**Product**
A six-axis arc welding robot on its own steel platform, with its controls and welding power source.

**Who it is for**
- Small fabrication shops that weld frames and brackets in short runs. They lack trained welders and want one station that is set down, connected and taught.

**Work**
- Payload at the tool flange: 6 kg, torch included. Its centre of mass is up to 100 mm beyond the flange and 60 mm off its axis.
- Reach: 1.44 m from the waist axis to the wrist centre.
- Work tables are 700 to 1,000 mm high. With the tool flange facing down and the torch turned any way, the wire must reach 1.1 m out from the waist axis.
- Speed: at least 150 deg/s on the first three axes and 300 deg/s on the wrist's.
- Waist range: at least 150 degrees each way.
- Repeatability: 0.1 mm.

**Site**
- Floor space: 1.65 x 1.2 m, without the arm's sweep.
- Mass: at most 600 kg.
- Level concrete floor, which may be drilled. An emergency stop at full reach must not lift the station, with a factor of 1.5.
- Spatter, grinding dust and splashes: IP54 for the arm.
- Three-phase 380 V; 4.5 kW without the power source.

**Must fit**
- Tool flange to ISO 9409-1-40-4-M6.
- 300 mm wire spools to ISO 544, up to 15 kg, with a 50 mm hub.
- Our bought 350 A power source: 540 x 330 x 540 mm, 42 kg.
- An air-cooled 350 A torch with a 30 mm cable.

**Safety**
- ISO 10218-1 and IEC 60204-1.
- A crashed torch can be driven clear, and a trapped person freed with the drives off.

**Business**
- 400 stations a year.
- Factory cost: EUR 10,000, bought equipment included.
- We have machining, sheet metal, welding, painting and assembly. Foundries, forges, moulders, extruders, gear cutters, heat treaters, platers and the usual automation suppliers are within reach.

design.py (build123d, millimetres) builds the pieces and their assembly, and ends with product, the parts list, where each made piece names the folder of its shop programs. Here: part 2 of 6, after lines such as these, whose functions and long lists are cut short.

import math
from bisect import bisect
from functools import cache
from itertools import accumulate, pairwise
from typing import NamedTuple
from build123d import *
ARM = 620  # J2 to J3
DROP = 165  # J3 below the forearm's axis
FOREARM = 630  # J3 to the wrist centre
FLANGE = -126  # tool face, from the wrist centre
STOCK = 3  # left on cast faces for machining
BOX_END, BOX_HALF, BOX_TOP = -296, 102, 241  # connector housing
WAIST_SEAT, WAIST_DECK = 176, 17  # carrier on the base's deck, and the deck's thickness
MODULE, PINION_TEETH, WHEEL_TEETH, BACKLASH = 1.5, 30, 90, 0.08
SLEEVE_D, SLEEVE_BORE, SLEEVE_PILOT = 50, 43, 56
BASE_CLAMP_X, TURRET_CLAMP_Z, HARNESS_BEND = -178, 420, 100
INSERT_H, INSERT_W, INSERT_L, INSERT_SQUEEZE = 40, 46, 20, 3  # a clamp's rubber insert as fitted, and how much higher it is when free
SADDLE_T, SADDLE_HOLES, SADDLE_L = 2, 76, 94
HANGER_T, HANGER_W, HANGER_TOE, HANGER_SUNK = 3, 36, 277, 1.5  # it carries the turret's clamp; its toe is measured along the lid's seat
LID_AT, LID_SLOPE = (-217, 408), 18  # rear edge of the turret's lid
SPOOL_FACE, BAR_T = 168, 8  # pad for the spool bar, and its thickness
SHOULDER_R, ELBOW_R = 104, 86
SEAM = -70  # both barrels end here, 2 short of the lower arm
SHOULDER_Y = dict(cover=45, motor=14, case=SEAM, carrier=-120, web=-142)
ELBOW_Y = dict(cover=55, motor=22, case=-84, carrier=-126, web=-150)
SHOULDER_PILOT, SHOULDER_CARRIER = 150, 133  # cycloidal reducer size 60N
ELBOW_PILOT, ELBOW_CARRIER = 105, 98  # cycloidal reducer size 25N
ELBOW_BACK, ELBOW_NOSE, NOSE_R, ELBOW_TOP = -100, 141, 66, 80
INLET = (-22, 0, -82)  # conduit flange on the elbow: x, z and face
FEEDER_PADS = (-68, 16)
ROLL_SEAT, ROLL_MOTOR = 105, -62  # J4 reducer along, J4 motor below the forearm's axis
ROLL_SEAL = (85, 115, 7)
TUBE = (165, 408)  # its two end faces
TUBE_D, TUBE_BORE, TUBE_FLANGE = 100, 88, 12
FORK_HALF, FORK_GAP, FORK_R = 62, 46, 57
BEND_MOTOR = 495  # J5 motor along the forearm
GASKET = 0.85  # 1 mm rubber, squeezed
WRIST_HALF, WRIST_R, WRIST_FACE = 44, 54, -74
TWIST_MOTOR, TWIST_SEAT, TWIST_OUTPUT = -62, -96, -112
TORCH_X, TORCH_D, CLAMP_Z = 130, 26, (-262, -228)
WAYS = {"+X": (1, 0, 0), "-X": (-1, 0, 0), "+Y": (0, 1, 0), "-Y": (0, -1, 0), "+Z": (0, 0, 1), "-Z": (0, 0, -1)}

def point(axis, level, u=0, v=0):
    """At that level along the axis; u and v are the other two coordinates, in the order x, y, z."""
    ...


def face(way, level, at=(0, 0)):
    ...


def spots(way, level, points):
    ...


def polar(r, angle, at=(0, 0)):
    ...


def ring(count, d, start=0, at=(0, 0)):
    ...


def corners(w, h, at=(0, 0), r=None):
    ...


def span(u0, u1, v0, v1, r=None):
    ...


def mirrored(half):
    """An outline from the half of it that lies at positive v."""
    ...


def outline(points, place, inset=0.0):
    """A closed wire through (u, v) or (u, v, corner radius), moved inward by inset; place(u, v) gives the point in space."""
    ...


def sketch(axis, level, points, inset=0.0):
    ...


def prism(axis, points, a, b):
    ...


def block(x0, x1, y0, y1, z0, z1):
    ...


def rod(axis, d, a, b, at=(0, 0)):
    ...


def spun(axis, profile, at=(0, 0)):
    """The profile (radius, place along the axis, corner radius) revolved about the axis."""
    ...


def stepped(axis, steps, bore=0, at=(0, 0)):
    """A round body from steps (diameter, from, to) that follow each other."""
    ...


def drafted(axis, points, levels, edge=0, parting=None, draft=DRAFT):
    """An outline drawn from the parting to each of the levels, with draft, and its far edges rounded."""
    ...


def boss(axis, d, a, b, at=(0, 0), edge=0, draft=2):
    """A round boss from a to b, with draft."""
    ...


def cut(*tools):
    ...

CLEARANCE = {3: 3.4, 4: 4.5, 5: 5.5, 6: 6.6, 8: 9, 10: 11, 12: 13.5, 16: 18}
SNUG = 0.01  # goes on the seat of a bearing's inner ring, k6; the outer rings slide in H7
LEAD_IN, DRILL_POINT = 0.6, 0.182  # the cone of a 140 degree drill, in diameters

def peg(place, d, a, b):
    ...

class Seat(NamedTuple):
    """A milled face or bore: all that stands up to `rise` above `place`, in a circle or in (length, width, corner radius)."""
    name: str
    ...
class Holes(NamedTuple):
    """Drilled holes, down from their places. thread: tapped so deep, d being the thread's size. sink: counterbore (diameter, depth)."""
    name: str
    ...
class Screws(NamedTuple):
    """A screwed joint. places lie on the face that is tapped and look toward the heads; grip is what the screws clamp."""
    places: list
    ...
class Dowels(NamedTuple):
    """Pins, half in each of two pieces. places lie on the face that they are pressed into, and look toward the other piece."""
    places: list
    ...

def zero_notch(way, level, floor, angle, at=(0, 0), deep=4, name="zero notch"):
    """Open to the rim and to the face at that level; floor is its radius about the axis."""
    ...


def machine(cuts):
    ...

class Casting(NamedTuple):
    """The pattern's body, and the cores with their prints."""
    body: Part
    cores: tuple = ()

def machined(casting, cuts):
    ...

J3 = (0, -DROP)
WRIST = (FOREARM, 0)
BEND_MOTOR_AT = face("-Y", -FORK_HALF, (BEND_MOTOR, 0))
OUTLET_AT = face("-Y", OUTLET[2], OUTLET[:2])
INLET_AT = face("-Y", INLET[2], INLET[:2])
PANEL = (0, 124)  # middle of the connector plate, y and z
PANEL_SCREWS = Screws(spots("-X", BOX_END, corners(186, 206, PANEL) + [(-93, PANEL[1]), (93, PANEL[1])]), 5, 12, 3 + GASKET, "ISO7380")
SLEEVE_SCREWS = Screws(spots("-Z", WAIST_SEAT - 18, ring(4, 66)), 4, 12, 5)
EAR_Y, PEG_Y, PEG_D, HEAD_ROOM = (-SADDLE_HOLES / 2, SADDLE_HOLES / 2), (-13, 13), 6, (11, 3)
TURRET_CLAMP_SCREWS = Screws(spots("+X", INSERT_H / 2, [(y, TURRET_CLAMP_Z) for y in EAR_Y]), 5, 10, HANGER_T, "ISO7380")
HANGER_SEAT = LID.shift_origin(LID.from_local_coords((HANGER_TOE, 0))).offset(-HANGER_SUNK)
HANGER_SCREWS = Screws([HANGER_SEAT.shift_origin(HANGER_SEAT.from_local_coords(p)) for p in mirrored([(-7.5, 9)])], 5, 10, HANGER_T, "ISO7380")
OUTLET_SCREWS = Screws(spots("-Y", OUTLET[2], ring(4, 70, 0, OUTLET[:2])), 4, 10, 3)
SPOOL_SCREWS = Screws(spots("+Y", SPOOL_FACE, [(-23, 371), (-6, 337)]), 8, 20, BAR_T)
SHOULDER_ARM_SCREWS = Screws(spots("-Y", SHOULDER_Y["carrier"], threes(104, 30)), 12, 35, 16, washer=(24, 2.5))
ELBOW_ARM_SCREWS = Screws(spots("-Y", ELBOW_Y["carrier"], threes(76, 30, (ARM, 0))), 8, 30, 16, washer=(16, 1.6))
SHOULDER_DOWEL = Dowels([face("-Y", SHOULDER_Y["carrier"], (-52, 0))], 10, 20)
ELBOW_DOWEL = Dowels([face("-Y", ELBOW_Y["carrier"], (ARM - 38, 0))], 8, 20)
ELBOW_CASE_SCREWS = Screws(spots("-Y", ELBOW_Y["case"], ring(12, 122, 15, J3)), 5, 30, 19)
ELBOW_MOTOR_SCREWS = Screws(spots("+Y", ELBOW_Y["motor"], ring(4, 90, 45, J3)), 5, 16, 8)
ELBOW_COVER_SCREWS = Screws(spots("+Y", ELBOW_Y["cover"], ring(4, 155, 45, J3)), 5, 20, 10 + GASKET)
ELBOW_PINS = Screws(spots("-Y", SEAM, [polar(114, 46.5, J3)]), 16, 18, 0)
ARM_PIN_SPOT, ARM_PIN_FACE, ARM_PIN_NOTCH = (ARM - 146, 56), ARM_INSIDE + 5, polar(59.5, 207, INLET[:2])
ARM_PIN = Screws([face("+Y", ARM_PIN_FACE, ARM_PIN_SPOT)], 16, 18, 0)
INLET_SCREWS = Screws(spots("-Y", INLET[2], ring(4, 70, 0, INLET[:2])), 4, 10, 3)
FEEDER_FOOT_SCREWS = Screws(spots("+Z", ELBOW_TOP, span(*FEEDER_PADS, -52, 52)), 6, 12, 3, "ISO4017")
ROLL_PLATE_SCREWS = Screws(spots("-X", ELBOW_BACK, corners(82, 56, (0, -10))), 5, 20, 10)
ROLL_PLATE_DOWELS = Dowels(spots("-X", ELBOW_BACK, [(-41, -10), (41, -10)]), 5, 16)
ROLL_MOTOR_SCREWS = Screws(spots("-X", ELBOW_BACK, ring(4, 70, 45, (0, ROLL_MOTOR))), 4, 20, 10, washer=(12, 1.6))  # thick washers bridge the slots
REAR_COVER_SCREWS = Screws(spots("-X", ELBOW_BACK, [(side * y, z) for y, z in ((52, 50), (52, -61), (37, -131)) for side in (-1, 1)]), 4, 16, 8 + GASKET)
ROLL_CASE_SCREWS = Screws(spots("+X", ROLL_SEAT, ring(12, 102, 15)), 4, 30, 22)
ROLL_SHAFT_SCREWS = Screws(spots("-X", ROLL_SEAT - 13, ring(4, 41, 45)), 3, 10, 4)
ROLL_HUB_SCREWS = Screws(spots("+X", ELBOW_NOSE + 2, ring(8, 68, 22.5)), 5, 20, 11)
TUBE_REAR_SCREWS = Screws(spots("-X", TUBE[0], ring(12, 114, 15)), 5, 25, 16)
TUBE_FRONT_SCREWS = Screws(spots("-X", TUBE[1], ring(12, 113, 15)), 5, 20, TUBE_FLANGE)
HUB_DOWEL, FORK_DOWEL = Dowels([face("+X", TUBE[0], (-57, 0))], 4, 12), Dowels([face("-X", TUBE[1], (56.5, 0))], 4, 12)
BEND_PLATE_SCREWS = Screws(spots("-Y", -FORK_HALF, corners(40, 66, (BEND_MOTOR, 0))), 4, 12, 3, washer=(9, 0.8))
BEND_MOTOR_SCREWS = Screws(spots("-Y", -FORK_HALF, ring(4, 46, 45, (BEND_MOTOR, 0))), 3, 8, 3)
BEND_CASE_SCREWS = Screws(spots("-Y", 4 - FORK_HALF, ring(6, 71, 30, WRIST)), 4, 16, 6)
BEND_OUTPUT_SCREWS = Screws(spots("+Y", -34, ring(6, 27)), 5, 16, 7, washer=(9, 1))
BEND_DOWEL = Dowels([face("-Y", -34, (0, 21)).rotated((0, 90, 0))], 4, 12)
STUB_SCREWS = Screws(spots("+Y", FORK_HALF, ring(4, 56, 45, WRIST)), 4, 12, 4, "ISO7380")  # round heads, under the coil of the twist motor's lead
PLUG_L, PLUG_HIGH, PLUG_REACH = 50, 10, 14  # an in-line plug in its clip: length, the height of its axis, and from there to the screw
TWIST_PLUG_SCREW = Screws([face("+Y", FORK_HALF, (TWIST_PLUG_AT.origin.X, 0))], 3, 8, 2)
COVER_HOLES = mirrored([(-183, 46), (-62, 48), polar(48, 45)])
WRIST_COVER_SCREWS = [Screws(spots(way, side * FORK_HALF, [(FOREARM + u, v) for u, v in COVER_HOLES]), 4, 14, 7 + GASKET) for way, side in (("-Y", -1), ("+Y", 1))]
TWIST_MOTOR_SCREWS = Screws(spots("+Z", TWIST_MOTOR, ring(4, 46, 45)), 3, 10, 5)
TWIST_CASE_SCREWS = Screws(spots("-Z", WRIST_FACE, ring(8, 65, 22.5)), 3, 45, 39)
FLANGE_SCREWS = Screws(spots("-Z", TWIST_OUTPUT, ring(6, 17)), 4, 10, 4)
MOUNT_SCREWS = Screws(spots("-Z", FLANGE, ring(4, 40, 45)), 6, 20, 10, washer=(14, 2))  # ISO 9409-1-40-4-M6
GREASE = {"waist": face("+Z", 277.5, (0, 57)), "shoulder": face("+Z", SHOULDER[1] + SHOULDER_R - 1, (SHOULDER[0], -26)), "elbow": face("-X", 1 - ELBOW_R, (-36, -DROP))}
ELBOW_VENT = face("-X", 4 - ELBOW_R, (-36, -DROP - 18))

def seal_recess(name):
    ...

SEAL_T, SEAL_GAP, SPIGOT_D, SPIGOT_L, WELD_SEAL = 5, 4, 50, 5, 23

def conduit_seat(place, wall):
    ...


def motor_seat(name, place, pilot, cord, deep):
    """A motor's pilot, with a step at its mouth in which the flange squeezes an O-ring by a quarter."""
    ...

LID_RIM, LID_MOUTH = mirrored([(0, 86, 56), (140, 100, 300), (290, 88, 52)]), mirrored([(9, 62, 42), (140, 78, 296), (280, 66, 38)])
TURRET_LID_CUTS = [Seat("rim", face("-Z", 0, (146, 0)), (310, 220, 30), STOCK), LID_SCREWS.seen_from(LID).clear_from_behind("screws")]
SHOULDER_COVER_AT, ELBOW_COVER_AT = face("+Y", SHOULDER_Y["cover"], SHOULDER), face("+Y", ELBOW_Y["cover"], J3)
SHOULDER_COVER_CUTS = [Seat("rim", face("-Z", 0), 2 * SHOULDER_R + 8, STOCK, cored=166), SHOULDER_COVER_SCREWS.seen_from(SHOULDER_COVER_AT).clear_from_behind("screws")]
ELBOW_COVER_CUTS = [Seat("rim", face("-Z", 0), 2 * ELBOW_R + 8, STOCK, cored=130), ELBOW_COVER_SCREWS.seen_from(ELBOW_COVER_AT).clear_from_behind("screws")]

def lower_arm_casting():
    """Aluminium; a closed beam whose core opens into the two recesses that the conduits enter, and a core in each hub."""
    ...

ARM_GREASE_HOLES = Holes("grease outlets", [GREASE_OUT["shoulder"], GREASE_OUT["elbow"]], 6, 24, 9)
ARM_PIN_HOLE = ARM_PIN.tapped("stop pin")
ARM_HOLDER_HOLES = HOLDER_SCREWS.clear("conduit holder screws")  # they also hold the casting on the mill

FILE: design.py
LOWER_ARM_CUTS = [
    Seat("shoulder hub face", face("+Y", SHOULDER_Y["carrier"] + 5), 150, 47),
    Seat("shoulder carrier seat", face("+Y", SHOULDER_Y["carrier"]), SHOULDER_CARRIER, 5, fit=True),
    Seat("elbow hub face", face("+Y", ELBOW_Y["carrier"] + 5, (ARM, 0)), 116, 40),
    Seat("elbow carrier seat", face("+Y", ELBOW_Y["carrier"], (ARM, 0)), ELBOW_CARRIER, 5, fit=True),
    Seat("stop pin face", ARM_PIN.places[0], 36, STOCK + 1),
    Seat("shoulder screw face", face("-Y", SHOULDER_Y["web"]), 140, STOCK + 1),
    Seat("elbow screw face", face("-Y", ELBOW_Y["web"], (ARM, 0)), 98, STOCK + 1),
    seal_recess("shoulder"),
    seal_recess("elbow"),
    *(Seat(f"{name} dowel hole", face("+Y", p.origin.Y - pin.length / 2 - 1, (p.origin.X, 0)), pin.d, pin.length / 2 + 1, fit=True)
      for name, pin in (("shoulder", SHOULDER_DOWEL), ("elbow", ELBOW_DOWEL)) for p in pin.places),
    zero_notch("+Y", SEAM - 2, SHOULDER_R - 6, -90, name="shoulder zero notch"),
    zero_notch("+Y", SEAM - 2, ELBOW_R - 5, -90, (ARM, 0), name="elbow zero notch"),
    SHOULDER_ARM_SCREWS.clear("shoulder carrier screws", sunk=6),
    ELBOW_ARM_SCREWS.clear("elbow carrier screws", sunk=8),
]


def make_lower_arm():
    return machined(lower_arm_casting(), [ARM_HOLDER_HOLES, *LOWER_ARM_CUTS, ARM_GREASE_HOLES, ARM_PIN_HOLE])


@cache
def elbow_casting():
    """Aluminium; parted in the plane of the arm. Cores: the room, and the elbow's grease chamber."""
    y, back = ELBOW_Y, ELBOW_BACK - 4.5
    with BuildPart() as body:
        add(drafted("Y", [(back, -77, 10), (back, 66, 10), (72, 69, 22), (90, 44, 12), (90, -60, 12), (72, -77, 12)], (-66, 66), edge=7, parting=0))
        add(drafted("Y", [(back + 0.3, -146, 8), (back + 0.3, -60), (86, -60), (70, -150, 10)], (-50, 50), edge=5, parting=0))
        add(spun("Y", [(0, y["case"] - STOCK), (68, y["case"] - STOCK), (69, SEAM), (ELBOW_R - 1, SEAM), (ELBOW_R + 1, 0), (ELBOW_R - 0.5, y["cover"] + STOCK), (0, y["cover"] + STOCK)], J3))
        add(spun("X", [(0, 60), (NOSE_R - 3, 60), (NOSE_R - 1, 95), (NOSE_R - 1, ELBOW_NOSE + 2), (0, ELBOW_NOSE + 5)]))
        add(boss("Y", 104, -58, INLET[2] - STOCK, INLET[:2], edge=3, draft=18))
        add([drafted("Y", span(x - 12, x + 12, 50, ELBOW_TOP + 4, 4), (-63, 63), edge=2, parting=0) for x in FEEDER_PADS])
        add([boss("Y", 37, 0, SEAM - STOCK, (p.origin.X, p.origin.Z)) for p in ELBOW_PINS.places])
    with BuildPart() as room:
        add(prism("Y", [(-88, -68, 6), (-88, 58, 6), (66, 60, 14), (81, 40, 6), (81, -56, 6), (64, -68, 6)], -58, 58))
        add(prism("Y", [(-88, -112, 6), (-88, -50), (70, -50), (58, -135, 6), (-70, -135, 6)], -42, 42))
        add(spun("Y", [(0, -61), (78, -61, 5), (78, 30), (71, 37), (71, y["cover"] + STOCK), (69, y["cover"] + 28), (0, y["cover"] + 28)], J3))
        cut(rod("Y", 112, -70, y["motor"] + STOCK, J3), rod("X", 16, -ELBOW_R, -40, (-36, -DROP)))
        add(boss("Y", 88, -50, INLET[2] + 13, INLET[:2], edge=5, draft=14))
        add(spun("X", [(0, 70), (39, 70), (39, ROLL_SEAT + STOCK), (52, ROLL_SEAT + STOCK), (52, ELBOW_NOSE + 28), (0, ELBOW_NOSE + 32)]))
        add(prism("X", span(-33, 33, -97, 50, 9), back - 30, -80) & drafted("Y", span(back - 28, -70, -120, 80), (-40, 40), parting=0) & drafted("Y", span(back - 40, -60, -97, 50), (-40, 40), parting=0))
    grease = spun("Y", [(0, -112), (46, -112), (48, y["case"] - STOCK), (48, -4, 8), (0, -4)], J3)
    return Casting(body.part, (room.part, grease))


ELBOW_CUTS = [
    Seat("elbow reducer face", face("-Y", ELBOW_Y["case"], J3), 144, STOCK + 1, cored=92),
    Seat("elbow reducer pilot", face("-Y", -66, J3), ELBOW_PILOT, 18, cored=92, fit=True),
    Seat("stop pin face", ELBOW_PINS.places[0], 36, STOCK + 1),
    Seat("stop notch", face("-Y", SEAM, ARM_PIN_NOTCH), 30, SEAM - INLET[2] + STOCK),
    zero_notch("-Y", SEAM, ELBOW_R - 5, 0, J3, name="elbow zero notch"),
    Seat("conduit face", INLET_AT, 100, STOCK + 1),
    *conduit_seat(INLET_AT, 14),
    ELBOW_CASE_SCREWS.tapped("elbow case screws"),
    ELBOW_PINS.tapped("stop pin"),
    INLET_SCREWS.tapped("conduit flange screws"),
    Seat("elbow cover face", ELBOW_COVER_AT, 2 * ELBOW_R + 2, STOCK + 1, cored=136),
    Seat("elbow motor seat", face("+Y", ELBOW_Y["motor"], J3), 116, STOCK + 1),
    *motor_seat("elbow motor", face("+Y", ELBOW_Y["motor"], J3), 70, 1.5, 4),
    Seat("input gear way", face("+Y", -6, J3), 44, 24),
    ELBOW_MOTOR_SCREWS.tapped("elbow motor screws"),
    ELBOW_COVER_SCREWS.tapped("cover screws"),
    Seat("nose face", face("+X", ELBOW_NOSE), 2 * NOSE_R + 6, 6, cored=100),
    Seat("roll seal seat", face("+X", ELBOW_NOSE - ROLL_SEAL[2]), *ROLL_SEAL[1:], cored=100, fit=True),
    Seat("roll reducer seat", face("+X", ROLL_SEAT), 112, ELBOW_NOSE - ROLL_SEAL[2] - ROLL_SEAT, cored=74),
    zero_notch("+X", ELBOW_NOSE, NOSE_R - 4.5, 0, name="roll zero notch"),
    Seat("roll reducer pilot", face("+X", 78), 86, ROLL_SEAT - 78, cored=74, fit=True),
    Seat("rear face", face("-X", ELBOW_BACK, (0, -40)), (150, 230, 12), 6),
    Seat("nipple face", GREASE["elbow"], 14, 3),
    Seat("vent face", ELBOW_VENT, 12, 5),
    Holes("grease inlet", [GREASE["elbow"]], 6, 39, 9),
    Holes("vent", [ELBOW_VENT], 6, 10, 10),
    ROLL_PLATE_DOWELS.reamed("motor plate dowels"),
    ROLL_PLATE_SCREWS.tapped("motor plate screws", through=13),
    REAR_COVER_SCREWS.tapped("rear cover screws"),
    Seat("feeder pads", face("+Z", ELBOW_TOP, (-26, 0)), (124, 140, 12), 5),
    FEEDER_FOOT_SCREWS.tapped("feeder screws"),
]
ELBOW_DEEP_HOLES = ROLL_CASE_SCREWS.tapped("roll case screws")


def make_elbow_housing():
    return machined(elbow_casting(), [*ELBOW_CUTS, ELBOW_DEEP_HOLES])


REAR_COVER_DEPTH = 58
REAR_SOCKET = face("-X", ELBOW_BACK - REAR_COVER_DEPTH, (-24, 37))
REAR_GAS = face("-X", ELBOW_BACK - REAR_COVER_DEPTH, (24, 38))


def rear_outline(wall=0, side=0):
    half = [(62, 60 - side, 12), (-72, 60 - side, 10), (-84, 46 - side, 10), (-142, 46 - side, 12)]
    return [(v - math.copysign(wall, v), u - math.copysign(wall, u + 40), r - wall * (u not in (-84,))) for u, v, r in mirrored(half)]


@cache
def rear_cover_casting():
    """It hides the roll belt: wide over both pulleys, narrow below them."""
    top, wall = ELBOW_BACK - REAR_COVER_DEPTH, 4
    holes = [(p.origin.Y, p.origin.Z) for p in REAR_COVER_SCREWS.places]
    with BuildPart() as body:
        add(drafted("X", rear_outline(), (ELBOW_BACK + 2, top), edge=9, draft=2))
        cut(*(drafted("X", corners(25, 9.4, (y + math.copysign(7.8, y), z), 4.5), (ELBOW_BACK - 8, top - 1), draft=-2) for y, z in holes))
    with BuildPart() as core:
        add(drafted("X", rear_outline(wall), (ELBOW_BACK + 2, top + wall), edge=5, draft=2))
        cut(*(drafted("X", corners(32, 44, (y + math.copysign(7.5, y), z + math.copysign(13.5, z)), 8), (ELBOW_BACK + 4, top), draft=-2) for y, z in holes))
        add(drafted("X", span(-24, 24, -120, 40, 8), (ELBOW_BACK + 2, ELBOW_BACK + 22), draft=5))
    return Casting(body.part, (core.part,))


REAR_COVER_CUTS = [
    Seat("rim", face("+X", ELBOW_BACK, (0, -40)), (140, 220, 12), STOCK),
    REAR_COVER_SCREWS._replace(grip=8).clear_from_behind("screws"),
    Holes("feeder socket", [REAR_SOCKET], 20.5, 4),
    Holes("gas union", [REAR_GAS], 12.5, 4),
]


def make_rear_cover():
    return machined(rear_cover_casting(), REAR_COVER_CUTS)


@cache
def fork_casting():
    """Aluminium; parted level with both axes. The core leaves the motor's room, open to the tube and to both covers."""
    side, root = FORK_HALF + 4.5, FOREARM - 100
    with BuildPart() as body:
        add(drafted("Z", mirrored([(434, side, 8), (FOREARM + 64, side, 8), (FOREARM + 64, FORK_GAP - 0.3, 8), (root, FORK_GAP - 0.3, 12)]), (-FORK_R, FORK_R), edge=4, parting=0))
        with BuildPart(mode=Mode.INTERSECT):
            add(block(400, FOREARM, -80, 80, -70, 70))
            add(rod("Y", 2 * FORK_R + 1, -80, 80, WRIST))
        add(spun("X", [(0, TUBE[1] - 6), (61.5, TUBE[1] - 2), (61.5, TUBE[1] + 17, 2), (54, TUBE[1] + 19, 3), (54, 445), (0, 445)]))
    with BuildPart() as core:
        add(prism("Y", span(442, root - 7, -49, 49, 8), -49, 49))
        add(spun("X", [(0, TUBE[1] - 34), (40, TUBE[1] - 30), (40, 450), (0, 450)]))
        add(drafted("Z", span(BEND_MOTOR - 27, BEND_MOTOR + 26, -92, 92, 4), (-25, 25), edge=3, parting=0))
    return Casting(body.part, (core.part,))


FORK_CUTS = [
    Seat("tube face", face("-X", TUBE[1]), 130, 7, cored=76),
    Seat("tube pilot", face("-X", TUBE[1] + 5), 94, 5, cored=76, fit=True),
    TUBE_FRONT_SCREWS.tapped("tube screws"),
    FORK_DOWEL.reamed("tube dowel"),
    Seat("belt side", face("-Y", -FORK_HALF, (562, 0)), (268, 130, 10), 6),
    Seat("bend reducer flange", face("-Y", 4 - FORK_HALF, WRIST), 80, 4),
    Seat("bend reducer pilot", face("-Y", 3 - FORK_GAP, WRIST), 63, FORK_HALF - FORK_GAP - 1, fit=True),
    BEND_CASE_SCREWS.tapped("bend case screws", through=13),
    BEND_PLATE_SCREWS.tapped("motor plate screws", through=14),
    WRIST_COVER_SCREWS[0].tapped("cover screws"),
    Seat("cable side", face("+Y", FORK_HALF, (562, 0)), (268, 130, 10), 6),
    Seat("stub pilot", face("+Y", FORK_GAP - 3, WRIST), 44, FORK_HALF - FORK_GAP + 3, fit=True),
    zero_notch("+Y", FORK_HALF, WRIST_R - 4, -90, WRIST, deep=FORK_HALF - FORK_GAP + 2),
    STUB_SCREWS.tapped("stub screws", through=17),
    TWIST_PLUG_SCREW.tapped("connector screw"),
    WRIST_COVER_SCREWS[1].tapped("cover screws"),
]


def make_wrist_fork():
    return machined(fork_casting(), FORK_CUTS)


COVER_MOUTH = mirrored([(-176, 42, 6), (42, 42, 41.9)])


def cover_outline(inset=0.0):
    return mirrored([(-192 + inset, 54 - inset, 6), (54 - inset, 54 - inset, 53.9 - inset)])


@cache
def wrist_cover_casting():
    """One shape for both sides: a flat rim, and a raised channel over the belt or the cable."""
    with BuildPart() as body:
        add(drafted("Z", cover_outline(-1), (-2, 11.5), edge=2, draft=3))
        add(drafted("Z", mirrored([(-168, 33, 8), (50, 33, 32.9)]), (8, 24.5), edge=4, draft=14))
        add(boss("Z", 82, 8, 25.5, (5, 0), edge=4, draft=14))
    with BuildPart() as core:
        add(drafted("Z", COVER_MOUTH, (-16, 7.6), parting=-2, draft=3))
        add(drafted("Z", mirrored([(-163, 28, 5), (38, 28, 27.9)]), (5, 20.5), edge=2, draft=14))
        add(boss("Z", 72, 5, 21, (3, 0), edge=2, draft=14))
    return Casting(body.part, (core.part,))


WRIST_COVER_CUTS = [Seat("rim", face("-Z", 0, (-69, 0)), (264, 124, 10), STOCK),
                    Holes("screws", spots("+Z", 11.5, COVER_HOLES), CLEARANCE[4], 11.5, sink=(7.5, 4.5))]


def make_wrist_cover():
    return machined(wrist_cover_casting(), WRIST_COVER_CUTS)


@cache
def wrist_casting():
    """Aluminium; the core leaves the twist motor's room, open toward the tool."""
    side = WRIST_HALF + 2.5
    with BuildPart() as body:
        add(spun("Y", [(0, -side), (WRIST_R - 1.3, -side), (WRIST_R, 0), (WRIST_R - 1.3, side), (0, side)]))
        add(drafted("Y", span(-47, 47, WRIST_FACE - 4, -10, 6), (-side, side), parting=0))
    with BuildPart() as core:
        add(spun("Y", [(0, -24), (46, -24, 6), (46, 34, 6), (0, 34)]))
        add(prism("Z", span(-30, 30, -24, 34, 8), WRIST_FACE + 16, -20))
        add(spun("Z", [(0, WRIST_FACE - 36), (23, WRIST_FACE - 33), (23, -50), (0, -50)]))
        add(boss("Y", 29, 20, side + 22))
    return Casting(body.part, (core.part,))


WRIST_CUTS = [
    Seat("reducer side", face("-Y", -WRIST_HALF, (0, -12)), (124, 148, 10), STOCK),
    Seat("bend output pilot", face("-Y", -34), 50, WRIST_HALF - 34, fit=True),
    BEND_OUTPUT_SCREWS._replace(grip=11).clear_from_behind("output screws"),
    BEND_DOWEL.reamed("output dowel"),
    Seat("bearing side", face("+Y", WRIST_HALF, (0, -12)), (124, 148, 10), STOCK),
    Seat("bearing seat", face("+Y", WRIST_HALF - 11), 37, 11, fit=True),
    Seat("screw way", face("+Y", -27), 36.6, WRIST_HALF + 16),
    zero_notch("+Y", WRIST_HALF, WRIST_R - 4, 180),
    Seat("housing face", face("-Z", WRIST_FACE), (110, 104, 10), 5),
    Seat("housing pilot", face("-Z", WRIST_FACE + 18), 56, 18, cored=42, fit=True),
    TWIST_CASE_SCREWS.tapped("twist case screws"),
]


def make_wrist_body():
    return machined(wrist_casting(), WRIST_CUTS)


# ================================================================ turned pieces
class Turning(NamedTuple):
    """Steps (diameter, from, to) outside and inside, rising along the axis; every outer corner has a lead-in."""
    axis: str
    outside: list
    inside: list
    at: tuple = (0, 0)
    grooves: tuple = ()  # (floor diameter, from, to), outside

    def contour(self, inner=False):
        """(radius, place along the axis), from one end face to the other."""
        steps, way, points = self.inside if inner else self.outside, 1 if inner else -1, []
        for k, (d, a, b) in enumerate(steps):
            first, last = (d > 8 and (not 0 <= j < len(steps) or way * (steps[j][0] - d) > 2.4 * LEAD_IN) for j in (k - 1, k + 1))
            points += [(d / 2 + way * LEAD_IN, a), (d / 2, a + LEAD_IN)] if first else [(d / 2, a)]
            points += [(d / 2, b - LEAD_IN), (d / 2 + way * LEAD_IN, b)] if last else [(d / 2, b)]
        return points

    def profile(self):
        return Face(outline(self.contour() + self.contour(True)[::-1], lambda r, s: point(self.axis, s, *polar(r, 233, self.at))))


def turned(turning, cuts=()):
    with BuildPart() as piece:
        revolve(turning.profile(), Axis(point(turning.axis, 0, *turning.at), WAYS["+" + turning.axis]))
        for d, a, b in turning.grooves:
            cut(stepped(turning.axis, [(2 * d, a, b)], d, turning.at))
        machine(cuts)
    return piece.part


SLIP = 0.04  # comes off a pilot
SLEEVE_RING = WAIST_SEAT - 9  # the deck's bore centres the sleeve, and an O-ring seals it
SLEEVE = Turning("Z", [(76, WAIST_SEAT - 23, WAIST_SEAT - 18), (SLEEVE_PILOT - SLIP, WAIST_SEAT - 18, WAIST_SEAT - 2), (SLEEVE_D, WAIST_SEAT - 2, 290)], [(SLEEVE_BORE, WAIST_SEAT - 23, 290)],
                 grooves=[(SLEEVE_PILOT - 3.2, SLEEVE_RING - 1.35, SLEEVE_RING + 1.35)])
SLEEVE_CUTS = [SLEEVE_SCREWS.clear("screws")]


def make_cable_sleeve():
    return turned(SLEEVE, SLEEVE_CUTS)


def gear_outline(teeth, start=0):
    """Involute spur teeth, 20 degrees, the first at the start angle."""
    pitch = MODULE * teeth / 2
    base, tip, root = pitch * math.cos(math.radians(20)), pitch + MODULE, pitch - 1.25 * MODULE
    involute = lambda r: math.tan(a := math.acos(min(base / r, 1))) - a
    half = lambda r: math.degrees((math.pi * MODULE / 2 - BACKLASH) / (2 * pitch) + involute(pitch) - involute(r))
    low, edges = max(base, root), []
    for middle in (start + 360 * k / teeth for k in range(teeth)):
        flanks = [[polar(r, middle + side * half(r)) for r in (root, (low + tip) / 2, tip)] for side in (-1, 1)]
        edges += [Edge.make_three_point_arc(*flanks[0]), Edge.make_line(flanks[0][2], flanks[1][2]), Edge.make_three_point_arc(*flanks[1][::-1]),
                  Edge.make_line(flanks[1][0], polar(root, middle + 360 / teeth - half(root)))]
    return Face(Wire(edges))


KEY, KEY_TOP = 6, 2.8  # DIN 6885, and how far the hub's keyway goes beyond the bore
PINION_FACE, PINION_TIP = (26, 44), MODULE * (PINION_TEETH + 2)
PINION = Turning("Z", [(36, 8, PINION_FACE[0]), (PINION_TIP, *PINION_FACE)], [(22, 8, 34), (29, 34, 44)])


def make_waist_pinion():
    with BuildPart() as piece:
        add(turned(PINION))
        with BuildPart(mode=Mode.SUBTRACT):
            add(rod("Z", 60, *PINION_FACE))
            extrude(Pos(0, 0, PINION_FACE[0]) * gear_outline(PINION_TEETH), PINION_FACE[1] - PINION_FACE[0], (0, 0, 1), mode=Mode.SUBTRACT)
        cut(block(0, 11 + KEY_TOP, -KEY / 2, KEY / 2, 8, 35))
    return piece.part


CONDUIT_D, WELD_D = 42, 16  # the welding cable has 70 mm2
CONDUIT_FLANGE = Turning("Z", [(SPIGOT_D - 2 * SLIP, -SPIGOT_L, 0), (84, 0, 3), (58, 3, 11)], [(34, -SPIGOT_L, -2), (CONDUIT_D + 0.4, -2, 11)])
CONDUIT_FLANGE_CUTS = [OUTLET_SCREWS.seen_from(OUTLET_AT).clear("screws")]

CONDUIT_GRIPS = [Plane(Rot(0, 0, a) * face("+X", 29, (0, 7)).location) for a in (45, 225)]  # set screws that catch the conduit between two of its ribs
CONDUIT_GRIP_HOLES = Holes("set screws", CONDUIT_GRIPS, 4, 8.2, 8.2)


def make_conduit_flange():
    return turned(CONDUIT_FLANGE, [*CONDUIT_FLANGE_CUTS, CONDUIT_GRIP_HOLES])


ROLL_INPUT, ROLL_OUTPUT, ROLL_PULLEYS = ROLL_SEAT - 13, ELBOW_NOSE + 2, (ELBOW_BACK - 30, ELBOW_BACK - 16)
ROLL_SHAFT = Turning("X", [(30 - SLIP / 2, ROLL_PULLEYS[0] - 1, ELBOW_BACK - 11), (30 + SNUG, ELBOW_BACK - 9, ELBOW_BACK), (33, ELBOW_BACK, ROLL_INPUT - 4), (48, ROLL_INPUT - 4, ROLL_INPUT), (28 - SLIP, ROLL_INPUT, ROLL_INPUT + 3)],
                     [(22, ROLL_PULLEYS[0] - 1, ROLL_INPUT + 3)])
ROLL_FLAT = 0.8  # two flats at right angles take the pulley's set screws
ROLL_SHAFT_CUTS = [ROLL_SHAFT_SCREWS.clear_from_behind("screws"),
                   *(Seat("flat", face(way, level, (sum(ROLL_PULLEYS) / 2, 0)), (10, 20, 3), ROLL_FLAT) for way, level in (("+Y", 15 - ROLL_FLAT), ("-Z", ROLL_FLAT - 15)))]


def make_roll_shaft():
    return turned(ROLL_SHAFT, ROLL_SHAFT_CUTS)


GUARD_D, GUARD_TUBE = 20, (ROLL_PULLEYS[0] - 2, ROLL_OUTPUT + 11)  # keeps the wrist cables off the fast shaft
ROLL_HUB = Turning("X", [(48 - SLIP, ROLL_OUTPUT - 4, ROLL_OUTPUT), (2 * NOSE_R - 2, ROLL_OUTPUT, TUBE[0]), (TUBE_BORE + 2 - SLIP, TUBE[0], TUBE[0] + 4)],
                   [(GUARD_D + 0.05, ROLL_OUTPUT - 4, ROLL_OUTPUT + 11), (80, ROLL_OUTPUT + 11, TUBE[0] + 4)])
ROLL_HUB_CUTS = [ROLL_HUB_SCREWS.clear("reducer screws"), HUB_DOWEL.reamed("tube dowel"), TUBE_REAR_SCREWS.clear("tube screws", sunk=TUBE[0] - ROLL_OUTPUT - TUBE_REAR_SCREWS.grip),
                 zero_notch("-X", ROLL_OUTPUT, NOSE_R - 4.5, 0)]


def make_roll_hub():
    return turned(ROLL_HUB, ROLL_HUB_CUTS)


FOREARM_TUBE = Turning("X", [(2 * NOSE_R - 2, TUBE[0], TUBE[0] + TUBE_FLANGE), (TUBE_D, TUBE[0] + TUBE_FLANGE, TUBE[1] - TUBE_FLANGE), (124, TUBE[1] - TUBE_FLANGE, TUBE[1]), (94 - 2 * SLIP, TUBE[1], TUBE[1] + 4)],
                       [(TUBE_BORE + 2, TUBE[0], TUBE[0] + 5), (TUBE_BORE, TUBE[0] + 5, TUBE[1] + 4)])
FOREARM_TUBE_CUTS = [TUBE_REAR_SCREWS.tapped("hub screws", through=TUBE_FLANGE), HUB_DOWEL.reamed("hub dowel", far=True),
                     TUBE_FRONT_SCREWS.clear_from_behind("fork screws"), FORK_DOWEL.reamed("fork dowel", far=True)]


def make_forearm_tube():
    return turned(FOREARM_TUBE, FOREARM_TUBE_CUTS)


def make_guard_tube():
    with BuildPart() as piece:
        with BuildSketch(face("+X", GUARD_TUBE[0])):
            Circle(GUARD_D / 2)
            Circle(GUARD_D / 2 - 1, mode=Mode.SUBTRACT)
        extrude(amount=GUARD_TUBE[1] - GUARD_TUBE[0])
    return piece.part


STUB_AT = Pos(FOREARM, 0, 0)
STUB = Turning("Y", [(25 + SNUG, WRIST_HALF - 7, WRIST_HALF), (28.5, WRIST_HALF, FORK_GAP + 1), (44 - SLIP, FORK_GAP + 1, FORK_HALF), (66, FORK_HALF, FORK_HALF + 4)],
               [(18, WRIST_HALF - 7, FORK_GAP + 6), (32, FORK_GAP + 6, FORK_HALF + 4)])
STUB_CUTS = [STUB_SCREWS.seen_from(Plane(STUB_AT)).clear("screws")]


def make_wrist_stub():
    return turned(STUB, STUB_CUTS)


TWIST_HOUSING = Turning("Z", [(74, TWIST_SEAT, WRIST_FACE - 11), (84, WRIST_FACE - 11, WRIST_FACE), (56 - SLIP, WRIST_FACE, TWIST_MOTOR)],
                        [(48, TWIST_SEAT, TWIST_SEAT + 9), (30, TWIST_SEAT + 9, TWIST_MOTOR)])
TWIST_HOUSING_CUTS = [TWIST_MOTOR_SCREWS.tapped("motor screws"), Holes("case screws", [p.offset(WRIST_FACE - TWIST_SEAT) for p in TWIST_CASE_SCREWS.places], CLEARANCE[3], WRIST_FACE - TWIST_SEAT)]


def make_twist_housing():
    return turned(TWIST_HOUSING, TWIST_HOUSING_CUTS)


CAP_Z = (-118, TWIST_SEAT - 7)
TWIST_SEAL = (50, 56, 4)
TWIST_CAP = Turning("Z", [(75, *CAP_Z)], [(TWIST_SEAL[1], CAP_Z[0], CAP_Z[0] + TWIST_SEAL[2]), (54, CAP_Z[0] + TWIST_SEAL[2], TWIST_OUTPUT + 1), (56, TWIST_OUTPUT + 1, CAP_Z[1])])
TWIST_CAP_CUTS = [Holes("case screws", spots("-Z", CAP_Z[0], ring(8, 65, 22.5)), CLEARANCE[3], CAP_Z[1] - CAP_Z[0], sink=(6, 5)), zero_notch("-Z", CAP_Z[0], 34.5, 90)]


def make_twist_cap():
    return turned(TWIST_CAP, TWIST_CAP_CUTS)


# ISO 9409-1-40-4-M6: 50 h8 outside, 25 H7 recess, four M6 and a 6 H7 pin hole on 40.
TOOL_FLANGE = Turning("Z", [(50 - SLIP / 2, FLANGE, TWIST_OUTPUT), (10 - SLIP, TWIST_OUTPUT, TWIST_OUTPUT + 2.5)], [(25, FLANGE, TWIST_OUTPUT - 4), (4, TWIST_OUTPUT - 4, TWIST_OUTPUT + 2.5)])
TOOL_PIN = (20, 0)
TOOL_FLANGE_CUTS = [FLANGE_SCREWS.clear("reducer screws"), MOUNT_SCREWS.tapped("tool screws", through=TWIST_OUTPUT - FLANGE), Holes("pin hole", [face("-Z", FLANGE, TOOL_PIN)], 6, 8, ream=True, blind=True)]


def make_tool_flange():
    return turned(TOOL_FLANGE, TOOL_FLANGE_CUTS)


# The disc, four bushes and a glass-epoxy pin keep the welding current from the wrist.
DISC_FACE, DISC_PILOT, BUSH_D = FLANGE - 4, 66, 8
INSULATING_DISC = Turning("Z", [(DISC_PILOT - SLIP, DISC_FACE, FLANGE), (76, FLANGE, CAP_Z[0] - 1)], [(16, DISC_FACE, FLANGE), (50.02, FLANGE, CAP_Z[0] - 1)])
INSULATING_DISC_CUTS = [Holes("bushes", spots("+Z", FLANGE, [(p.origin.X, p.origin.Y) for p in MOUNT_SCREWS.places]), BUSH_D + 0.2, FLANGE - DISC_FACE),
                        Holes("pin hole", [face("+Z", FLANGE, TOOL_PIN)], 6, FLANGE - DISC_FACE, ream=True), zero_notch("+Z", CAP_Z[0] - 1, 34.5, 90)]


def make_insulating_disc():
    return turned(INSULATING_DISC, INSULATING_DISC_CUTS)


MOUNT_FACE, BRACKET_T = -146, 10
BRACKET_SCREWS = Screws(spots("-Z", MOUNT_FACE, corners(56, 16)), 5, 20, BRACKET_T)
BRACKET_DOWELS = Dowels(spots("-Z", MOUNT_FACE, [(0, -14), (0, 14)]), 4, 16)
TORCH_MOUNT = Turning("Z", [(76, MOUNT_FACE, FLANGE - 0.2)], [(16, MOUNT_FACE, DISC_FACE), (DISC_PILOT, DISC_FACE, FLANGE - 0.2)])
TORCH_MOUNT_CUTS = [MOUNT_SCREWS.clear("flange screws", sunk=FLANGE - MOUNT_FACE - MOUNT_SCREWS.grip)._replace(d=BUSH_D + 0.2), BRACKET_SCREWS.tapped("bracket screws"), BRACKET_DOWELS.reamed("bracket dowels"),
                    Holes("pin hole", [face("+Z", DISC_FACE, TOOL_PIN)], 6, 7.5, ream=True, blind=True)]


def make_torch_mount():
    return turned(TORCH_MOUNT, TORCH_MOUNT_CUTS)


# The two jaws are sawn from flat bar; their seats stand 1 mm apart, so the screws squeeze the torch.
JAW, JAW_W = 20, 45
JAW_SCREWS = Screws(spots("-X", TORCH_X + 0.5, corners(34, 20, (0, sum(CLAMP_Z) / 2))), 4, 40, JAW + 1 + BRACKET_T)
JAW_SEAT = Seat("torch seat", face("+Z", CLAMP_Z[0] - 1, (TORCH_X, 0)), TORCH_D, CLAMP_Z[1] - CLAMP_Z[0] + 1)
INNER_JAW_CUTS = [JAW_SEAT, Holes("screws", [p.offset(JAW + 1) for p in JAW_SCREWS.places], CLEARANCE[4], JAW)]
OUTER_JAW_CUTS = [JAW_SEAT, JAW_SCREWS.tapped("screws", through=JAW)]


def jaw(side, cuts):
    with BuildPart() as piece:
        with BuildSketch(face("+Z", CLAMP_Z[0], (TORCH_X + side * (JAW + 1) / 2, 0))):
            Rectangle(JAW, JAW_W)
        extrude(amount=CLAMP_Z[1] - CLAMP_Z[0])
        machine(cuts)
    return piece.part


def make_inner_clamp_jaw():
    return jaw(-1, INNER_JAW_CUTS)


def make_outer_clamp_jaw():
    return jaw(1, OUTER_JAW_CUTS)


# ================================================================ sheet and plate
def bent(axis, path, t, r, a, b):
    """Sheet from a to b along the axis. The path is one face of it, the metal lies to its left, and every bend has the inner radius r."""
    p = [Vector(*q) for q in path]
    ways = [(v - u).normalized() for u, v in zip(p, p[1:])]
    near, far = [], []
    for q, come, go in zip(p, [ways[0], *ways], [*ways, ways[-1]]):
        turn = math.atan2(come.cross(go).Z, come.dot(go))
        across = q + Vector(-(come + go).Y, (come + go).X).normalized() * (t / math.cos(turn / 2))
        near.append((q.X, q.Y, (r + t * (turn > 0)) * bool(turn)))
        far.append((across.X, across.Y, (r + t * (turn < 0)) * bool(turn)))
    return prism(axis, near + far[::-1], a, b)


def plate(axis, points, a, b, holes=()):
    with BuildPart() as piece:
        extrude(sketch(axis, a, points), b - a, WAYS["+" + axis])
        if holes:
            cut(*holes)
    return piece.part


def folded(strips, holes=()):
    with BuildPart() as piece:
        add(list(strips))
        if holes:
            cut(*holes)
    return piece.part


def slot(place, d, length, a, b, angle=0):
    return place * (Rot(0, 0, angle) * prism("Z", corners(length, d, r=d / 2), a, b))


BRACKET_CUTS = [BRACKET_SCREWS.clear("mount screws"), BRACKET_DOWELS.reamed("dowels", far=True, through=BRACKET_T),
                Holes("jaw screws", [p.offset(JAW_SCREWS.grip) for p in JAW_SCREWS.places], CLEARANCE[4], BRACKET_T)]


def bracket_blank():
    heel = TORCH_X - 0.5 - JAW
    return folded([bent("Y", [(heel, CLAMP_Z[0] - 8), (heel, MOUNT_FACE), (-38, MOUNT_FACE)], BRACKET_T, 15, -JAW_W / 2, JAW_W / 2)])


def make_torch_bracket():
    return machined(Casting(bracket_blank()), BRACKET_CUTS)


ROLL_PLATE_T = 10
GUARD_POSTS, GUARD_SPACER = corners(70, 26, (0, -9)), 23  # they carry the belt guard
ROLL_PLATE_CUTS = [
    Seat("bearing seat", face("+X", ELBOW_BACK - 8), 42, 8, cored=34, fit=True),
    *(Seat("motor slot", face("+X", ELBOW_BACK - ROLL_PLATE_T - 0.5, (p.origin.Y, p.origin.Z)), (5, 8, 2.5), ROLL_PLATE_T + 0.5) for p in ROLL_MOTOR_SCREWS.places),
    ROLL_PLATE_SCREWS.clear_from_behind("screws"),
    ROLL_PLATE_DOWELS.reamed("dowels", far=True, through=ROLL_PLATE_T),
    Holes("guard spacers", spots("+X", ELBOW_BACK, GUARD_POSTS), 4, ROLL_PLATE_T, ROLL_PLATE_T),
]


def roll_plate_blank():
    """The motor slides in slots to tighten the belt."""
    points = [(v, u, r) for u, v, r in mirrored([(28, 47, 6), (-47, 47, 6), (-54, 34, 6), (-98, 34, 6)])]
    back = face("-X", ELBOW_BACK, (0, ROLL_MOTOR))
    return plate("X", points, ELBOW_BACK - ROLL_PLATE_T, ELBOW_BACK, [rod("X", 38, ELBOW_BACK - 11, ELBOW_BACK + 1), slot(back, 50.2, 54, -1, 11, 90)])


def make_roll_motor_plate():
    return machined(Casting(roll_plate_blank()), ROLL_PLATE_CUTS)


def make_bend_motor_plate():
    return plate("Y", corners(58, 80, (BEND_MOTOR, 0), 5), -FORK_HALF - 3, -FORK_HALF,
                 [peg(BEND_MOTOR_AT, 30.2, -1, 4), *BEND_MOTOR_SCREWS.pegs(), *(slot(p, 4.5, 8, -1, 4) for p in BEND_PLATE_SCREWS.places)])


def gasket(rim, mouth, holes, d):
    """It lies under its cover's rim, which is at z = 0."""
    return plate("Z", rim, -GASKET, 1 - GASKET, [prism("Z", mouth, -2, 1), *(rod("Z", d, -2, 1, p) for p in holes)])


def ring_gasket(outer, inner, screw_holes):
    with BuildPart() as piece:
        with BuildSketch(face("+Z", -GASKET)):
            Circle(outer)
            Circle(inner, mode=Mode.SUBTRACT)
            with Locations(*((p.origin.X, p.origin.Y) for p in screw_holes.places)):
                Circle(screw_holes.d / 2, mode=Mode.SUBTRACT)
        extrude(amount=1)
    return piece.part


def make_wrist_gasket():
    return gasket(cover_outline(), COVER_MOUTH, COVER_HOLES, CLEARANCE[4])


def make_lid_gasket():
    return gasket(LID_RIM, LID_MOUTH, [(p.origin.X, p.origin.Y) for p in TURRET_LID_CUTS[1].places], CLEARANCE[5])


def make_shoulder_gasket():
    return ring_gasket(SHOULDER_R - 1, 88, SHOULDER_COVER_CUTS[1])


def make_elbow_gasket():
    return ring_gasket(ELBOW_R - 1, 71, ELBOW_COVER_CUTS[1])


def make_rear_gasket():
    mouth = [(v, u, r) for u, v, r in mirrored([(53, 38, 4), (38, 48, 4), (-49, 48, 4), (-56, 36, 4), (-102, 36, 4)])]
    return plate("X", rear_outline(), ELBOW_BACK - 1, ELBOW_BACK, [prism("X", mouth, ELBOW_BACK - 2, ELBOW_BACK + 1), *REAR_COVER_SCREWS.pegs(a=-1, b=2)])


# The harness: each strand's diameter, and its angle on a circle about the conduit's middle
HARNESS, LAY_R = {"elbow": (8, 330), "roll": (6.5, 30), "gas": (6, 80), "twist": (5, 130), "bend": (5, 180), "feeder": (7, 230), "signal": (4, 280)}, 11
STRANDS = [(d, polar(LAY_R, a)) for d, a in HARNESS.values()]


def sealing_disc(d, holes):
    """A knife cut from each hole to the rim lets the cables in, and is not drawn."""
    with BuildPart() as piece:
        with BuildSketch():
            Circle(d / 2)
            for bore, at in holes:
                with Locations(at):
                    Circle(bore / 2, mode=Mode.SUBTRACT)
        extrude(amount=SEAL_T)
    return piece.part


def make_harness_seal():
    """It is pushed into its seat, and the conduit flange's spigot squeezes it by a fifth."""
    return sealing_disc(SPIGOT_D + 0.8, STRANDS)


def make_conduit_plug():
    """It is pushed into a holder's ring, and shuts the conduit's open end in the lower arm."""
    return sealing_disc(CONDUIT_D + 1.6, STRANDS)


def make_welding_cable_seal():
    return sealing_disc(WELD_SEAL, [(WELD_D, (0, 0))])


# Through the waist, these strands and the two large motors' cables lie round the welding cable: each one's diameter and place
MOTOR_LEAD_D, WAIST_LAY_R = 10, 14.5
WAIST_LAY = {"weld": (WELD_D, (0, 0)), **{name: (MOTOR_LEAD_D, polar(WAIST_LAY_R, a)) for name, a in (("waist", 30), ("shoulder", 85))},
             **{name: (HARNESS[name][0], polar(WAIST_LAY_R, a)) for name, a in (("feeder", 130), ("gas", 170), ("twist", 205), ("signal", 235), ("roll", 270), ("elbow", 310), ("bend", 350))}}
SADDLE_NUTS, SADDLE_NUT_HOLE = spots("-X", INSERT_H / 2 - SADDLE_T, [(y, 0) for y in EAR_Y]), 6.4


def make_harness_clamp_insert():
    """NBR of 55 Shore A, drawn free. A knife cut from each hole to the rim lets the cables in, and is not drawn."""
    high = INSERT_H + INSERT_SQUEEZE
    with BuildPart() as piece:
        with BuildSketch():
            RectangleRounded(high, INSERT_W, 2 * SADDLE_T)
            for d, at in WAIST_LAY.values():
                with Locations(at):
                    Circle(d / 2, mode=Mode.SUBTRACT)
        extrude(amount=INSERT_L / 2, both=True)
        with BuildSketch(*spots("+X", high / 2, [(y, 0) for y in PEG_Y])):
            Circle(PEG_D / 2)
        extrude(amount=HANGER_T)
        chamfer(piece.edges().group_by(Axis.X)[-1], LEAD_IN)
    return piece.part


def make_harness_clamp():
    """A saddle with a clinch nut in each ear. Drawn down onto its seat, it squeezes the insert round every cable."""
    half = [(INSERT_H / 2, SADDLE_L / 2), (INSERT_H / 2, INSERT_W / 2), (-INSERT_H / 2, INSERT_W / 2)]
    return folded([bent("Z", mirrored(half)[::-1], SADDLE_T, SADDLE_T, -INSERT_L / 2, INSERT_L / 2)], [peg(p, SADDLE_NUT_HOLE, -SADDLE_T, 0) for p in SADDLE_NUTS])


def make_clamp_hanger():
    """Its foot lies in a recess of the lid's seat, inside the gasket, and its cross bar is the seat of the turret's clamp."""
    toe, back, low = HANGER_SEAT.origin, INSERT_H / 2 + HANGER_T, TURRET_CLAMP_Z - INSERT_L / 2
    knee = toe.Z - (toe.X - back) * math.tan(math.radians(LID_SLOPE))
    bar = [(low, SADDLE_L / 2, 3), (low + INSERT_L, SADDLE_L / 2, 3), (low + INSERT_L, HANGER_W / 2, 5), (low + 2 * INSERT_L, HANGER_W / 2, 0)]
    with BuildPart() as piece:
        add(bent("Y", [(back, low), (back, knee), (toe.X, toe.Z)], HANGER_T, HANGER_T, -HANGER_W / 2, HANGER_W / 2))
        fillet(piece.edges().filter_by(Axis(toe, HANGER_SEAT.z_dir)), 5)
        add(prism("X", [(v, u, r) for u, v, r in mirrored(bar)], INSERT_H / 2, back))
        cut(*HANGER_SCREWS.pegs(), *TURRET_CLAMP_SCREWS.pegs(), *(rod("X", CLEARANCE[PEG_D], 0, back, (y, TURRET_CLAMP_Z)) for y in PEG_Y))
    return piece.part


PANEL_FACE = BOX_END - GASKET - 3
PANEL_HOLES = {"signal": ((-30, 178), 25), "gas": ((25, 172), 12), "spare": ((62, 178), 20), "feeder": ((68, 90), 20), "lamp": ((72, 136), 12), "weld": ((34, 110), 25), "grease": ((71, 52), 12)}  # place and thread
# Rectangular housings of the sizes 24B and 10B: place, the screws' spacing and the cut-out's length
ARM_SOCKETS = {"power": ((-13, 53), 130, 112), "encoder": ((-37, 113), 83, 65)}
LEVER_SIDE = {"power": 1, "encoder": -1}  # each has one lever, and these look away from each other: down and up
SOCKET_SCREWS = Screws(spots("-X", PANEL_FACE, [p for at, apart, _ in ARM_SOCKETS.values() for p in corners(apart, 32, at)]), 4, 10, 5)
CONNECTOR_PLATE_CUTS = [SOCKET_SCREWS.tapped("socket screws", through=3)]


def connector_blank():
    windows = [prism("X", corners(length, 35, at, 2), PANEL_FACE - 1, BOX_END) for at, _, length in ARM_SOCKETS.values()]
    return plate("X", corners(2 * BOX_HALF, 226, PANEL, 5), PANEL_FACE, PANEL_FACE + 3, [*PANEL_SCREWS.pegs(), *windows, *(rod("X", d + 0.4, PANEL_FACE - 1, BOX_END, at) for at, d in PANEL_HOLES.values())])


def make_connector_plate():
    return machined(Casting(connector_blank()), CONNECTOR_PLATE_CUTS)


def make_connector_gasket():
    return plate("X", corners(2 * BOX_HALF, 226, PANEL, 5), BOX_END - 1, BOX_END, [*PANEL_SCREWS.pegs(a=-1, b=2), prism("X", span(-84, 84, 30, 218, 12), BOX_END - 2, BOX_END + 1)])


SHEET = 1.5
# A guard stands between the roll belt and all leads. The motor's plug and lead are clipped to its face, the wrist leads to its shelf
GUARD_FACE, GUARD_SHELF, GUARD_LOW = ELBOW_BACK - ROLL_PLATE_T - GUARD_SPACER - SHEET, 34.5, -92
GUARD_SCREWS = Screws(spots("-X", GUARD_FACE + SHEET, GUARD_POSTS), 4, 8, SHEET, "ISO7380")
CLIP_FOOT, CLIP_HOLE = 1.5, 5.4  # the hole takes a clinch nut
# Each clip's place, with its lead along x, and the way from the lead to its screw along y
ROLL_CLIPS = {"plug": (Plane((GUARD_FACE, -17, -38), x_dir=WAYS["-Z"], z_dir=WAYS["-X"]), PLUG_REACH), "motor": (Plane((GUARD_FACE, 22, -38), x_dir=WAYS["+Z"], z_dir=WAYS["-X"]), 9),
              "wrist": (Plane((-120, 0, GUARD_SHELF), x_dir=WAYS["-X"], z_dir=WAYS["+Z"]), 11)}
CLIP_SCREWS = Screws([at.shift_origin(at.from_local_coords((0, reach))) for at, reach in ROLL_CLIPS.values()], 4, 6, CLIP_FOOT, "ISO7380")


def make_roll_belt_guard():
    rim = [(v, u, r) for u, v, r in mirrored([(GUARD_SHELF + 1, 42, 0), (-44, 42, 4), (-56, 33, 4), (GUARD_LOW, 33, 6)])]
    with BuildPart() as piece:
        add(bent("Y", [(ELBOW_BACK - ROLL_PLATE_T - 1, GUARD_SHELF), (GUARD_FACE, GUARD_SHELF), (GUARD_FACE, GUARD_LOW - 1)], SHEET, SHEET, -43, 43))
        add(prism("X", rim, GUARD_FACE - 1, ELBOW_BACK), mode=Mode.INTERSECT)
        cut(rod("X", GUARD_D + 5, GUARD_FACE - 1, GUARD_FACE + 3), *GUARD_SCREWS.pegs(), *CLIP_SCREWS.pegs(CLIP_HOLE, -SHEET, 0))
    return piece.part


FEEDER_X, FEEDER_Y, FEEDER_Z, FEEDER_EAVE = 112, 76.5, (118, 310), 291
WIRE_Z = 220
FEEDER_PORTS = {"liner": ((0, WIRE_Z), 14), "weld": ((-48, 272), 26), "spare": ((-48, 172), 26), "control": ((-18, 138), 14), "gas": ((56, 138), 12.4)}
# The wire drive is live. It stands on a plate of laminate, and no screw reaches from it to the box
INSULATOR_Z = (FEEDER_Z[0] + SHEET, FEEDER_Z[0] + SHEET + 12)
DRIVE_SCREWS = Screws(spots("-Z", INSULATOR_Z[1], corners(56, 32, (-26, 0))), 5, 12, 4.5)
INSULATOR_SCREWS = Screws(spots("+Z", FEEDER_Z[0] - 3, corners(96, 38, (-26, 0))), 5, 20, INSULATOR_Z[1] - FEEDER_Z[0] + 3)
INSULATOR_X, INSULATOR_W = (-84, 32), 60
INSULATOR_CUTS = [DRIVE_SCREWS.clear("drive screws", sunk=7.5), Holes("fixing screws", spots("-Z", INSULATOR_Z[0], [(p.origin.X, p.origin.Y) for p in INSULATOR_SCREWS.places]), 5.5, INSULATOR_Z[1] - INSULATOR_Z[0])]
TORCH_PORT = 52
FEEDER_POSTS = corners(200, 136, (0, 216))
FEEDER_SIDE_SCREWS = [Screws(spots(way, side * FEEDER_Y, FEEDER_POSTS), 4, 8, SHEET, "ISO7045") for way, side in (("-Y", -1), ("+Y", 1))]


def make_feeder_bracket():
    low, high = ELBOW_TOP, FEEDER_Z[0] - 3
    return folded([bent("X", [(-64, low), (-33, low), (-33, high), (33, high), (33, low), (64, low)], 3, 3, -82, 30)], [*FEEDER_FOOT_SCREWS.pegs(), *INSULATOR_SCREWS.pegs(6.4)])


def make_drive_insulator():
    return machined(Casting(plate("Z", span(*INSULATOR_X, -INSULATOR_W / 2, INSULATOR_W / 2), *INSULATOR_Z, [])), INSULATOR_CUTS)


def make_feeder_frame():
    wall = [(-FEEDER_X, FEEDER_EAVE), (-FEEDER_X, FEEDER_Z[0]), (FEEDER_X, FEEDER_Z[0]), (FEEDER_X, FEEDER_EAVE)]
    return folded([bent("Y", wall, SHEET, SHEET, -FEEDER_Y, FEEDER_Y)],
                  [*INSULATOR_SCREWS.pegs(), rod("X", TORCH_PORT, FEEDER_X - 3, FEEDER_X + 1, (0, WIRE_Z)), *(rod("X", d, -FEEDER_X - 1, 3 - FEEDER_X, at) for at, d in FEEDER_PORTS.values())])


def make_feeder_roof():
    rise = FEEDER_Z[1] - FEEDER_EAVE - 1.1
    return folded([bent("Y", [(FEEDER_X, FEEDER_EAVE + 1.1), (FEEDER_X - rise, FEEDER_Z[1]), (rise - FEEDER_X, FEEDER_Z[1]), (-FEEDER_X, FEEDER_EAVE + 1.1)], SHEET, SHEET, -FEEDER_Y, FEEDER_Y)])


def make_feeder_side():
    rise = FEEDER_Z[1] - FEEDER_EAVE
    half = [(FEEDER_Z[0], FEEDER_X, 3), (FEEDER_EAVE + 1, FEEDER_X, 3), (FEEDER_Z[1], FEEDER_X - rise + 1, 3)]
    return plate("Y", [(v, u, r) for u, v, r in mirrored(half)], -FEEDER_Y - SHEET, -FEEDER_Y, FEEDER_SIDE_SCREWS[0].pegs())


SPOOL, SPOOL_W = (-104, 531), 104  # the spool's axis, and room for its width
LINER_Y = SPOOL_FACE + 2 * BAR_T + 17 + SPOOL_W / 2  # the middle of the spool
SPOOL_BOLTS = Screws(spots("-Y", SPOOL_FACE + 2 * BAR_T + 3, ring(3, 76, 75, SPOOL)), 8, 30, 2 * BAR_T + 3, "ISO4017")
LOWER_BAR_AT = Pos(SPOOL[0], 0, SPOOL[1]) * Rot(0, 63.2, 0)
UPPER_BAR_AT = Pos(SPOOL[0], 0, SPOOL[1]) * Rot(0, -138, 0)
GUIDE_AT = UPPER_BAR_AT * Pos(285, LINER_Y, 20) * Rot(0, 23, 0)  # along the tangent of a half-full spool
GUIDE_SCREWS = Screws([Plane(UPPER_BAR_AT * p.location) for p in spots("-Y", SPOOL_FACE + 2 * BAR_T, [(285, 8), (285, 32)])], 5, 16, BAR_T)


def make_lower_spool_bar():
    with BuildPart() as piece:
        add(LOWER_BAR_AT * prism("Y", span(0, 238, -35, 35, 4), SPOOL_FACE, SPOOL_FACE + BAR_T))
        add(rod("Y", 104, SPOOL_FACE, SPOOL_FACE + BAR_T, SPOOL))
        cut(*SPOOL_BOLTS.pegs(), *SPOOL_SCREWS.pegs())
    return piece.part


def make_upper_spool_bar():
    with BuildPart() as piece:
        add(UPPER_BAR_AT * prism("Y", span(0, 300, -45, 45, 4), SPOOL_FACE + BAR_T, SPOOL_FACE + 2 * BAR_T))
        add(rod("Y", 104, SPOOL_FACE + BAR_T, SPOOL_FACE + 2 * BAR_T, SPOOL))
        cut(*SPOOL_BOLTS.pegs(), *GUIDE_SCREWS.pegs(6))
    return piece.part


# ---------------------------------------------------------------- platform
PLATFORM, PLATFORM_T = (-986, 482, -494, 494), 12
FEET, FOOT_NUT, FOOT_STEM = [(-925, -440), (315, -440), (-950, 350), (315, 440)], 24, 89
PEDESTAL, PEDESTAL_T, TOP_PLATE, TOP_T = (236, 252), 6, (424, 400), 18
